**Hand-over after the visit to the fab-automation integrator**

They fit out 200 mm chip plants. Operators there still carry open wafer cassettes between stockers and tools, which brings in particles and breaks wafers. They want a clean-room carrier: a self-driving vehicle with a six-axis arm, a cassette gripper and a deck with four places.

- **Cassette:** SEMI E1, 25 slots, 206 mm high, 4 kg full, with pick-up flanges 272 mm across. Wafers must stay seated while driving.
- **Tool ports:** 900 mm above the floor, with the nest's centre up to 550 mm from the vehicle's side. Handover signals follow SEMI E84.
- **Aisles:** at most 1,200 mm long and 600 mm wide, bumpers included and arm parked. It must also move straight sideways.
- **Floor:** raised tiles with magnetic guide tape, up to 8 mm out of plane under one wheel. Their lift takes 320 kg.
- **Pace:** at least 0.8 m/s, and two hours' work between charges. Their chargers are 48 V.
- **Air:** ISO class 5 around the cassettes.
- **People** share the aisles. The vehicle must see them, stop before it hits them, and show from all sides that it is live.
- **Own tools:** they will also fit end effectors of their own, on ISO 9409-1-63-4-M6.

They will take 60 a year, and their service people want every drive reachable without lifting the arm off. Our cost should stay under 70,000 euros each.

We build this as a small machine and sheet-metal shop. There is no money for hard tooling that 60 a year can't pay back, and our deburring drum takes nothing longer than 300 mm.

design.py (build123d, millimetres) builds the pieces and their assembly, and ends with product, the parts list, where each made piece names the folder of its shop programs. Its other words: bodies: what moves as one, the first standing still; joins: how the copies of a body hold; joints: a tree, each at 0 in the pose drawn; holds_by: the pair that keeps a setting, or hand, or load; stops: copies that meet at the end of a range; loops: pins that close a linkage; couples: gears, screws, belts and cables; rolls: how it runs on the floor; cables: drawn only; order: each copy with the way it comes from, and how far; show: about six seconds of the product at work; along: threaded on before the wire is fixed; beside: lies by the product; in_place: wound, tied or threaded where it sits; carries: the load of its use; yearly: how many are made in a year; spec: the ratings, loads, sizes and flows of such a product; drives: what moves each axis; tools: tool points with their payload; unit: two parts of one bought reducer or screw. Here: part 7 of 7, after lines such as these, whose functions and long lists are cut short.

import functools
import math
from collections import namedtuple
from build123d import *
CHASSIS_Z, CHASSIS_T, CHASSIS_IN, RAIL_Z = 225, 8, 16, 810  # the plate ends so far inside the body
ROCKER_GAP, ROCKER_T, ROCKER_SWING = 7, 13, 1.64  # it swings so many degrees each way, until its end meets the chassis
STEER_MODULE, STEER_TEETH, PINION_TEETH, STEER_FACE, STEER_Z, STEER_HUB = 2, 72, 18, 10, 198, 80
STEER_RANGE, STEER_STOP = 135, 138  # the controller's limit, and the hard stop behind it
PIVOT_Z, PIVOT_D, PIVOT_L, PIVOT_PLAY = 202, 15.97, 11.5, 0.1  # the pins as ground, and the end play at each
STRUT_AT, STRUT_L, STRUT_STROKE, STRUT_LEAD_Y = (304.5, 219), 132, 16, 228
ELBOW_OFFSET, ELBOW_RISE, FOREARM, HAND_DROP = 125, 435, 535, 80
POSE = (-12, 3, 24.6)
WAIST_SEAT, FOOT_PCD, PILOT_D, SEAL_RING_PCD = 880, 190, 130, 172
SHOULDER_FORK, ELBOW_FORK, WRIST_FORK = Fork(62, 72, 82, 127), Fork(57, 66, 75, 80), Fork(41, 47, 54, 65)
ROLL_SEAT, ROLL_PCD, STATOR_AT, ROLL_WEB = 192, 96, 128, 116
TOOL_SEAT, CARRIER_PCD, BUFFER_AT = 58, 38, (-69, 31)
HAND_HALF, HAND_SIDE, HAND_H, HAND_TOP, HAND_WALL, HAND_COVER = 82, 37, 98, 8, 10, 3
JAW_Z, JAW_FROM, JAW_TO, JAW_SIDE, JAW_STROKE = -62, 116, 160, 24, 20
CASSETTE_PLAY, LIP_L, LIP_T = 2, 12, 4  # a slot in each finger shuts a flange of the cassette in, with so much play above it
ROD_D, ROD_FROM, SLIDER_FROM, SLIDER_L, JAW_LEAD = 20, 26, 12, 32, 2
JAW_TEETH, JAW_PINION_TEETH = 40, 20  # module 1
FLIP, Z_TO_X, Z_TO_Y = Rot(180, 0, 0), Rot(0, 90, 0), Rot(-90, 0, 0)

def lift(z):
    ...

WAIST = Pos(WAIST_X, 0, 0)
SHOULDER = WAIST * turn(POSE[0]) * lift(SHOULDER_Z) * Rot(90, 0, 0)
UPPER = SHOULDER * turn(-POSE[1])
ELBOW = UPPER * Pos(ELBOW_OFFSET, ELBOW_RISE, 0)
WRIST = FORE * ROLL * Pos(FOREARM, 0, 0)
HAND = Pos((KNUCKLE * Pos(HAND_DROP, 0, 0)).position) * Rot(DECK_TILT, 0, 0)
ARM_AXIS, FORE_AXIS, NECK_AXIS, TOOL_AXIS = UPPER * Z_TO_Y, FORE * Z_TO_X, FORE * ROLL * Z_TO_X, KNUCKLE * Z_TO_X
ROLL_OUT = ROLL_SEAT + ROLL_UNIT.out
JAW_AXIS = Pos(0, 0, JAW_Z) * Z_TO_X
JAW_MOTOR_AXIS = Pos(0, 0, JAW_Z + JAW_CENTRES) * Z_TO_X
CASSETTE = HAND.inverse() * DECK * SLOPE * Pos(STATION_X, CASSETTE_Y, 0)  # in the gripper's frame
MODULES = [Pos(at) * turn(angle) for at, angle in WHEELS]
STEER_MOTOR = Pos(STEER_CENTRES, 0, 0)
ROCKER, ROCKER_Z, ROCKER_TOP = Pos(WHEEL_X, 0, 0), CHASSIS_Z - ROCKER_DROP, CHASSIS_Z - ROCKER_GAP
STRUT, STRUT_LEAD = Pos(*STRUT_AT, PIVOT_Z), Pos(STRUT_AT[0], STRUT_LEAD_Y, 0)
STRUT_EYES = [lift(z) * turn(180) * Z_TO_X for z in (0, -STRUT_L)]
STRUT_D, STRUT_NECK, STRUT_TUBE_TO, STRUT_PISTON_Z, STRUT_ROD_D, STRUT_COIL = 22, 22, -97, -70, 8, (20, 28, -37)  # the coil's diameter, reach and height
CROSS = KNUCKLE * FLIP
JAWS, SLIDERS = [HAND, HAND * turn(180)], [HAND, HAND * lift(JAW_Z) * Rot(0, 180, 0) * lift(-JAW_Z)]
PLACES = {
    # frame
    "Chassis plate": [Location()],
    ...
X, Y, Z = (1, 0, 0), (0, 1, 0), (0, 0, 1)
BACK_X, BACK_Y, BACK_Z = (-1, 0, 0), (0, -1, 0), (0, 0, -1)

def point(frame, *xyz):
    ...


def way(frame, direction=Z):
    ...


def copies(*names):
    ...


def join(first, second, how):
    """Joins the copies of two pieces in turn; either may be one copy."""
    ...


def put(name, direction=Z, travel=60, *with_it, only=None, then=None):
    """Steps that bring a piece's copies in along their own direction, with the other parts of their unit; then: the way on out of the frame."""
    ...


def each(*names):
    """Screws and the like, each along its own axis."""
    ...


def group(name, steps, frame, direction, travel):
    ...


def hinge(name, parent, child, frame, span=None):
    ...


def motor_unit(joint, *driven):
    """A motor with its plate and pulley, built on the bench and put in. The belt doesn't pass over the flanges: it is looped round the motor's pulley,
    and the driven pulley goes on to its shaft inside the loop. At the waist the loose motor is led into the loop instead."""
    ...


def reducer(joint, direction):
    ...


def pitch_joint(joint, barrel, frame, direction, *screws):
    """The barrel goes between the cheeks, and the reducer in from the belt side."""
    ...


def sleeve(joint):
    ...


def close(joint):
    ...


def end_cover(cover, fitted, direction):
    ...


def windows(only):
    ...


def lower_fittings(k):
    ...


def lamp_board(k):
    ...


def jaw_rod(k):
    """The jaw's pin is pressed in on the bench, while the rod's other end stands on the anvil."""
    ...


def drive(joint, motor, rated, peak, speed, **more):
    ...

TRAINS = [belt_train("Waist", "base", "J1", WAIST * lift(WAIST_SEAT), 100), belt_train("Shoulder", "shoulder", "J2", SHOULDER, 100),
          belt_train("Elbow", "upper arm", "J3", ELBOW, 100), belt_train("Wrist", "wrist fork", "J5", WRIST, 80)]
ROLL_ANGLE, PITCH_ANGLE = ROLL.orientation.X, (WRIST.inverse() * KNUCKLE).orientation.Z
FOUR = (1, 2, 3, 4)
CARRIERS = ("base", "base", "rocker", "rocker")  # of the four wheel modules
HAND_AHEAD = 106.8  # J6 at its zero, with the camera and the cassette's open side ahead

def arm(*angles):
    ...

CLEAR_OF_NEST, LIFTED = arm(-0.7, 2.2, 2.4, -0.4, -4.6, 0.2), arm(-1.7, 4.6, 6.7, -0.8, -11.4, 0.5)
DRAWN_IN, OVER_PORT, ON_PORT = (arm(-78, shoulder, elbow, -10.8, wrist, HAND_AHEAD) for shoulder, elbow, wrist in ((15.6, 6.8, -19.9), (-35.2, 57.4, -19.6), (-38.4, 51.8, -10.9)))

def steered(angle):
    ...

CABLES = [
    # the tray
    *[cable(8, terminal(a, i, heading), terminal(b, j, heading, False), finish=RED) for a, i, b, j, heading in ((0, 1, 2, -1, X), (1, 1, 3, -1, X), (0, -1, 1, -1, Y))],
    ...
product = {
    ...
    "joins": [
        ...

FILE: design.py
        *join("Rod bush", "Gripper body", "press"), *join("Bellows", "Gripper body", "glue"), *join("Jaw nut", "Jaw slider", "glue"),
        *join("Jaw bearing inner ring", "Jaw screw", "glue"), *join("Jaw bearing outer ring", "Screw wall", "glue"), *join("Tool dowel", "Gripper top", "press"),
        *join("Rod pin", "Jaw rod", "press"), *join("Jaw pin", "Jaw rod", "press"), *join("Waist wear sleeve", "Shoulder housing", "press"),
        *join("Outlet bush", "Wrist fork", "press"), *join("Guide lead bush", "Chassis plate", "press"), *join("Battery lead bush", "Chassis plate", "press"), *join("Rack grommet", "Rack", "press"),
        *join("Rocker bush", "Rocker", "press"), *join("Wheel lead bush", "Chassis plate", "press"), *join("Motor collar", "Chassis plate", "glue"),
    ],

    "joints": [
        hinge("J1", "base", "shoulder", WAIST * lift(WAIST_SEAT), (-165 - POSE[0], 165 - POSE[0])),
        hinge("J2", "shoulder", "upper arm", SHOULDER, (-100 + POSE[1], 100 + POSE[1])),
        hinge("J3", "upper arm", "forearm", ELBOW, (-90 + POSE[2], 100 + POSE[2])),  # the offset head bounds the fold-back
        hinge("J4", "forearm", "wrist fork", FORE_AXIS * lift(ROLL_OUT), (-160 - ROLL_ANGLE, 160 - ROLL_ANGLE)),
        hinge("J5", "wrist fork", "knuckle", WRIST, (-115 - PITCH_ANGLE, 115 - PITCH_ANGLE)),
        hinge("J6", "knuckle", "gripper", TOOL_AXIS * lift(HAND_DROP), (HAND_AHEAD - 180, HAND_AHEAD + 180)),  # the camera goes round the front of the wrist to the far deck places, never under the fork
        *[joint for hinges, _ in TRAINS for joint in hinges],
        hinge("roll input", "forearm", "roll input", FORE_AXIS * lift(ROLL_SEAT)),
        hinge("tool input", "knuckle", "tool input", TOOL_AXIS * lift(TOOL_SEAT)),
        hinge("cross shaft", "knuckle", "cross shaft", CROSS * lift(WRIST_FORK.gap)),
        hinge("tool motor", "wrist fork", "tool motor", PLACES["Tool motor"][0]),
        *[{"name": f"{side} jaw", "type": "slide", "on": "gripper", "moves": f"{side} jaw", "at": point(frame * JAW_AXIS, 0, 0, HAND_HALF), "axis": way(frame, X), "range": [0, JAW_STROKE]}
          for side, frame in zip(("right", "left"), JAWS)],
        hinge("jaw screw", "gripper", "jaw screw", HAND * JAW_AXIS), hinge("jaw motor", "gripper", "jaw motor", HAND * JAW_MOTOR_AXIS),
        {"name": "cassette", "type": "slide", "on": "gripper", "moves": "cassette", "at": point(HAND * CASSETTE), "axis": way(HAND), "range": [0, CASSETTE_PLAY],
         "holds_by": "load"},  # its play in the fingers' slots; it is free once the jaws are open
        hinge("rocker", "base", "rocker", ROCKER * lift(PIVOT_Z) * Z_TO_X) | {"range": [-ROCKER_SWING, ROCKER_SWING], "holds_by": "load"},
        hinge("strut", "rocker", "strut", STRUT * Z_TO_X, (-2, 2)),
        {"name": "strut rod", "type": "slide", "on": "strut", "moves": "strut rod", "at": point(STRUT, 0, 0, STRUT_TUBE_TO), "axis": BACK_Z, "range": [-STRUT_STROKE / 2, STRUT_STROKE / 2],
         "holds_by": ["Lock strut-1", "Lock strut rod-1"]},
        *[hinge(f"steer {k}", CARRIERS[k - 1], f"steer {k}", MODULES[k - 1] * lift(CHASSIS_Z), (-STEER_RANGE, STEER_RANGE)) for k in FOUR],
        *[hinge(f"pinion {k}", CARRIERS[k - 1], f"pinion {k}", MODULES[k - 1] * STEER_MOTOR * lift(CHASSIS_Z)) for k in FOUR],
        *[hinge(f"wheel {k}", f"steer {k}", f"wheel {k}", PLACES["Wheel"][k - 1]) for k in FOUR],
    ],
    "stops": [*[{"joint": "cassette", "at": at, "between": ["Cassette-1", "Right finger-1"]} for at in (0, CASSETTE_PLAY)],
              *[{"joint": "rocker", "at": at, "between": ["Rocker-1", "Chassis plate-1"]} for at in (-ROCKER_SWING, ROCKER_SWING)]],
    "loops": [{"between": ["strut rod", "base"], "at": point(STRUT * STRUT_EYES[1]), "axis": X}],
    "couples": [
        *[couple for _, couples in TRAINS for couple in couples],
        {"follows": "roll input", "drive": "J4", "ratio": -100, "between": ["Roll reducer input-1", "Roll reducer output-1"], "unit": True},
        {"follows": "tool input", "drive": "J6", "ratio": -100, "between": ["Tool reducer input-1", "Tool reducer output-1"], "unit": True},
        {"follows": "cross shaft", "drive": "tool input", "ratio": -1, "between": ["Mitre gear-1", "Mitre gear-2"]},
        {"follows": "tool motor", "drive": "cross shaft", "between": ["Tool motor pulley-1", "Cross pulley-1"], "belt": "Tool belt-1"},
        {"follows": "jaw screw", "drive": "right jaw", "ratio": -360 / JAW_LEAD, "between": ["Jaw screw-1", "Jaw nut-1"], "unit": True},
        {"follows": "left jaw", "drive": "jaw screw", "ratio": -JAW_LEAD / 360, "between": ["Jaw nut-2", "Jaw screw-1"], "unit": True},
        {"follows": "jaw motor", "drive": "jaw screw", "ratio": -JAW_TEETH / JAW_PINION_TEETH, "between": ["Jaw pinion-1", "Jaw gear-1"]},
        *[{"follows": f"pinion {k}", "drive": f"steer {k}", "ratio": -STEER_TEETH / PINION_TEETH, "between": [f"Steering pinion-{k}", f"Steering gear-{k}"]} for k in FOUR],
    ],
    # Ratings: motor torque x belt x reducer x 0.7, and no more than the reducer's average and peak torque
    "drives": [
        drive("J1", "Waist", 90, 265, 90), drive("J2", "Shoulder", 302, 738, 90), drive("J3", "Elbow", 112, 204, 120),
        {"joint": "J4", "by": ["Roll stator-1", "Roll rotor-1"], "rated": 24, "peak": 54, "speed": 180, "brake": True},
        drive("J5", "Wrist", 34, 74, 150), drive("J6", "Tool", 11, 28, 180, **{"with": "J5"}),
        drive("right jaw", "Jaw", 80, 160, 30, brake=False),
        *[{"joint": f"steer {k}", "by": [f"Steering motor-{k}", f"Steering motor shaft-{k}"], "rated": 28, "peak": 60, "speed": 90} for k in FOUR],
        *[{"joint": f"wheel {k}", "by": [f"Wheel drive-{k}", f"Wheel-{k}"], "rated": 15, "peak": 45, "speed": 764, "brake": True} for k in FOUR],
    ],
    "tools": [{"on": "Gripper body-1", "at": point(HAND, 0, 0, -150), "payload_kg": 4}],  # a full cassette; with the gripper 8 kg at the flange
    "rolls": {"along": [1, 0, 0], "wheels": [[f"wheel {k}", f"Wheel-{k}"] for k in FOUR]},
    "cables": CABLES,
    "carries": [{"on": ["Deck-1"], "newtons": 160}],  # four full cassettes
    # Screws without a lock nut get medium thread locker; the blackened cap screws are class 12.9
    "order": [
        # the welded frame
        *each("Chassis plate", "Post"), *put("Leg", BACK_Z), *put("Top rail", BACK_X), *put("Cross rail", BACK_Y), *each("Arm plate", "Deck stud", "Strut stud"),
        *each("Floor panel"),
        # running gear
        *each("Obstacle scanner", "Scanner screw"),
        *put("Steering bearing outer ring", Z, 40, "Steering bearing inner ring", only=[1, 2]), *each("Steering bearing screw"), *put("Steering stop screw", Z, 30, only=[1, 2], then=(-300, 0, 0)),
        *group("rocker", [*each("Rocker", "Rocker bush"), *put("Steering bearing outer ring", Z, 40, "Steering bearing inner ring", only=[3, 4]), *each("Tail bearing screw"),
                          *put("Steering stop screw", only=[3, 4]), *put("Rocker trunnion", BACK_Z)], Location(), BACK_Z, 200), *each("Trunnion screw"),
        *put("Steering motor", BACK_Z, 60, "Steering motor shaft", only=[1, 2], then=(-300, 0, 150)), *put("Steering motor", BACK_Z, 60, "Steering motor shaft", only=[3, 4]), *each("Steering motor screw"), *put("Motor collar", Z, 140),
        *put("Steering pinion", BACK_Z), *each("Pinion washer", "Pinion screw"),
        *put("Steering gear", BACK_Z), *put("Gear guard", BACK_Z), *each("Guard screw"),
        {"put": copies("Lock strut", "Lock strut rod", "Lock strut ball"), "from": Y, "travel": 60}, *put("Strut screw", Z, 75, only=[1], then=(0, 60, 0)), *put("Strut screw", only=[2]),
        *put("Wheel fork", BACK_Z), *put("Short wheel fork", BACK_Z), *each("Fork screw"), *put("Wheel drive", Y, 110, "Wheel"), *put("Axle nut", Z, 20),
        *each("Guide sensor", "Earthing brush", "Stalk screw", "Guide lead bush", "Battery lead bush", "Wheel lead bush"),
        *put("Exhaust filter", Z, 150, then=(-400, 0, 0)), *put("Exhaust fan", Z, 100, then=(-400, 0, 0)), *each("Fan screw"),
        # battery and rack
        *group("cradle", put("Battery cradle") + put("Cradle nut"), Location(), BACK_Z, 60), *each("Cradle screw"),
        *group("battery", each("Battery tray", "Main fuse", "Battery plug", "Tray unit screw") + put("Battery stop") + put("Battery"), Location(), Y, 500),
        *[step for name in ("Battery lock washer", "Battery lock screw") for only, out in (([1, 3], -100), ([2, 4], 100)) for step in put(name, Z, 40, only=only, then=(0, out, 0))],
        *put("Safety scanner", only=[1, 2]), *put("Safety scanner", X, 100, only=[3, 4]), *each("Safety scanner screw"),
        *each("Rack foot", "Rack stay"), *put("Rack", BACK_Y, 300), *each("Rack foot nut", "Rack stay nut", "Rack grommet"),
        *each("Servo amplifier", "Jaw driver", "Controller", "Vision unit", "Converter", "Radio modem", "Safety relay", "Brake release unit", "Contactor", "Branch fuse", "Isolator", "Unit screw"),
        *each("Board standoff", "Power board", "Board screw"),
        # top shell and deck
        *group("top", each("Top shell", "Nose cap", "Stop legend", "Stop button", "Aerial", "Corner lamp") + put("Stop button nut", BACK_Z) + put("Aerial nut", BACK_Z) + put("Corner lamp nut", BACK_Z), Location(), Z, 60),
        *each("Deck pan", "Deck grommet", "Deck isolator", "Deck rail", "Isolator screw"),
        *group("deck", each("Deck") + put("Deck rib", BACK_Z) + each("Right guide", "Left guide", "Guide screw") + put("Seat switch", Z, 60, "Seat plunger") + put("Seat switch nut", BACK_Z), Location(), Z, 80),
        *put("Leg stop"), *each("Rail screw"), *put("Rail washer", Z, 8), *put("Rail nut", Z, 8), *put("Cassette"),
        # waist
        *each("Pedestal", "Pedestal screw"), *reducer("Waist", Z), *each("Waist flange screw", "Waist stop", "Waist stop screw"),
        *group("seal ring", each("Seal ring", "Waist seal"), WAIST, Z, 20), *each("Seal ring screw"),
        *group("shoulder housing", put("Shoulder housing") + put("Waist stop pin") + put("Waist wear sleeve", BACK_Z), SHOULDER, Y, 60), *each("Waist output screw", "Shoulder clip", "Shoulder standoff"),
        *put("Waist pulley", BACK_Z, 60, then=(-300, 0, 0)), *each("Waist hub screw"), *put("Waist liner", Z, 400), *put("Access cover", Z, 200), *each("Waist standoff"), *motor_unit("Waist"),
        # shoulder and upper arm
        *pitch_joint("Shoulder", "Shoulder hub", UPPER, Y, "Reducer cap screw"), *sleeve("Shoulder"), *close("Shoulder"),
        *group("upper arm", [*each("Elbow head", "Elbow clip", "Brake plug", "Upper lamp standoff"), *lamp_board(1), *each("Lower lamp standoff"), *lamp_board(0), *each("Lamp board screw"),
                             *put("Arm tube", BACK_Z, 100), *put("Lamp lens", BACK_Z, 250), *put("Arm dowel", only=[2]), *each("Head screw")], ARM_AXIS, Z, 60),
        *put("Arm dowel", only=[1]), *each("Arm screw"),
        # elbow and forearm
        *pitch_joint("Elbow", "Elbow barrel", ELBOW, X), *put("Forearm harness plug", Z, 130), *sleeve("Elbow"),
        *group("roll joint", [
            *put("Roll housing"), *put("Roll stator", Z, 80),
            *group("roll rotor", reducer("Roll", Z) + put("Roll shaft", BACK_Z) + each("Roll shaft screw") + put("Roll rotor", BACK_Z, 80)
                   + put("Roll bearing inner ring", BACK_Z, 60, "Roll bearing outer ring"), FORE_AXIS, Z, 130), *each("Roll flange screw", "Roll stop", "Roll stop screw"),
            *put("Roll brake", BACK_Z, 60, "Roll brake hub"), *each("Roll brake screw"), *put("Roll encoder", BACK_Z, 40, "Roll encoder ring"), *put("Liner support", BACK_Z)], FORE_AXIS, Z, 40),
        *each("Roll housing screw"), *group("neck", put("Forearm neck") + put("Roll stop pin") + put("Roll liner", BACK_Z), FORE_AXIS, Z, 160), *each("Roll output screw"), *put("Forearm sleeve", Z, 240), *each("Forearm sleeve screw"),
        # the wrist and the gripper are built on the bench
        *group("wrist", [
            *put("Wrist fork"), *put("Wrist buffer", X, 140), *each("Buffer pin"),
            *group("sockets", each("Socket plate", "Wrist plug", "Wrist plug nut"), WRIST, BACK_X, 30), *each("Socket plate screw"),
            *each("Outlet bush"), *group("outlet", put("Cable outlet") + put("Outlet nut", BACK_Z, 8, then=way(WRIST, (0, -60, 0))), WRIST, Y, 30),
            *each("Outlet screw"), *put("Outlet plug", Z, 10, then=way(WRIST, (0, 80, 0))),
            *pitch_joint("Wrist", "Wrist knuckle", WRIST, X),
            *group("carrier", [*put("Mitre carrier"), *put("Cross bearing inner ring", BACK_Z, 20, "Cross bearing outer ring", only=[1]), *put("Cross shaft"),
                               *put("Cross bearing inner ring", Z, 40, "Cross bearing outer ring", only=[2]), *put("Mitre gear", BACK_Z, only=[1]), *put("Mitre screw", only=[1])], CROSS, Z, 70),
            *each("Carrier screw"), *put("Wrist bearing inner ring", Z, 40, "Wrist bearing outer ring"), *motor_unit("Tool", *put("Cross pulley")), *put("Cross pulley screw", Z, 10), *close("Wrist"),
            *group("tool reducer", reducer("Tool", Z) + put("Mitre gear", BACK_Z, only=[2]) + put("Mitre screw", only=[2]), TOOL_AXIS, Z, 80), *each("Tool flange screw"),
            *put("Tool flange", BACK_Z), *each("Tool output screw"), *group("gripper top", each("Gripper top", "Tool dowel", "Gripper gland"), HAND, BACK_Z, 60), *each("Gripper mount screw"),
            *group("gripper", [
                *each("Gripper body", "Rod bush", "Gripper plug"), *put("Cassette sensor", BACK_Z), *put("Cassette sensor nut", Z, 90), *put("Jaw rail", Z, 80, "Jaw carriage"), *each("Jaw rail screw"),
                *group("jaw drive", [
                    *put("Screw wall"), *put("Jaw bearing inner ring", Z, 20, "Jaw bearing outer ring"), *put("Jaw motor", BACK_Z, 30, "Jaw motor shaft"), *each("Jaw motor screw", "Jaw pinion", "Jaw pinion screw"),
                    *put("Jaw screw", Z, 110), *each("Jaw gear", "Jaw gear screw"),
                    *[step for k in (1, 2) for step in group(f"slider {k}", put("Jaw slider", only=[k]) + put("Jaw nut", BACK_Z, only=[k]), JAWS[k - 1], X, 50)]], HAND, BACK_Y, 90),
                *each("Wall screw", "Slider screw"), *jaw_rod(1), *jaw_rod(2), *each("Rod pin", "Rod screw", "Bellows"), *put("Gripper cover", BACK_Y), *each("Gripper cover screw")], HAND, BACK_Z, 40),
            *put("Gripper top screw", Z, 18), *group("camera", each("Camera bracket", "Camera", "Camera screw", "Camera lens"), HAND, Y, 30), *each("Camera bracket screw")], FORE_AXIS, Z, 60),
        # the elbow's loose turn gives the slack to plug the wrist in before the neck's mouth; it is drawn back, and then covered
        *each("Neck dowel", "Neck screw"), *close("Elbow"),
        *group("right jaw", [*put("Right jaw"), *put("Right finger", BACK_X), *put("Finger screw", only=[1, 2]), *put("Sensor bar", Y), *each("Sensor bar screw"),
                             *group("mapping sensor", put("Mapping sensor") + put("Mapping sensor nut", BACK_Z), HAND, BACK_Z, 20)], JAWS[0], X, 50),
        *group("left jaw", [*put("Left jaw"), *put("Left finger", X), *put("Finger screw", only=[3, 4])], JAWS[1], X, 50), *each("Jaw bolt"),
        # covers, skirts and doors
        {"put": ["Floor seal-1"], "in_place": "wound"},
        *end_cover("Lower cover-1", lower_fittings(1), X), *end_cover("Lower cover-2", lower_fittings(2), BACK_X),
        *end_cover("Tail cover-1", windows([1, 2]), X),
        *end_cover("Nose cover-1", windows([3, 4]) + each("Service socket", "Charge socket", "Reset button", "Release button", "Release selector") + put("Socket nut", BACK_Z) + put("Button nut", BACK_Z, 70), BACK_X),
        *each("Bracket screw", "Skirt standoff", "Magnet standoff", "Door magnet", "Door switch", "Door switch screw"),
        *put("Bumper rail", BACK_Y), *each("Bumper rail screw", "Bumper grommet"), *put("Skirt", BACK_Y), *each("Skirt screw"), *put("Side bumper", BACK_Y),
        *[step for k in (1, 2) for step in group(f"door {k}", put("Door", only=[k]) + put("Finger cup", BACK_Z, only=[2 * k - 1, 2 * k]), PLACES["Door"][k - 1], BACK_Y, 60)],
        *each("Shoulder belt cover", "Elbow belt cover", "Wrist belt cover"),
    ],
    "show": [
        {"light": True, "seconds": 0.1},
        {"move": {"roll": 250}, "seconds": 0.7},
        {"move": CLEAR_OF_NEST, "seconds": 0.3},
        {"move": LIFTED, "seconds": 0.3},
        {"move": DRAWN_IN | steered(90), "seconds": 1.1},
        {"move": OVER_PORT, "seconds": 0.7},
        {"move": ON_PORT, "seconds": 0.4},
        {"move": OVER_PORT, "seconds": 0.3},
        {"move": DRAWN_IN, "seconds": 0.6},
        {"move": LIFTED | steered(0), "seconds": 1.1},
        {"move": CLEAR_OF_NEST, "seconds": 0.2},
        {"move": arm(0, 0, 0, 0, 0, 0), "seconds": 0.3},
        {"move": {"right jaw": JAW_STROKE}, "seconds": 0.7},
    ],
    "spec": {"grams": 250000, "volts": 48, "size": [1054, 544, 1710], "mates": [["Tool flange-1", "PCD 63"]]},
}
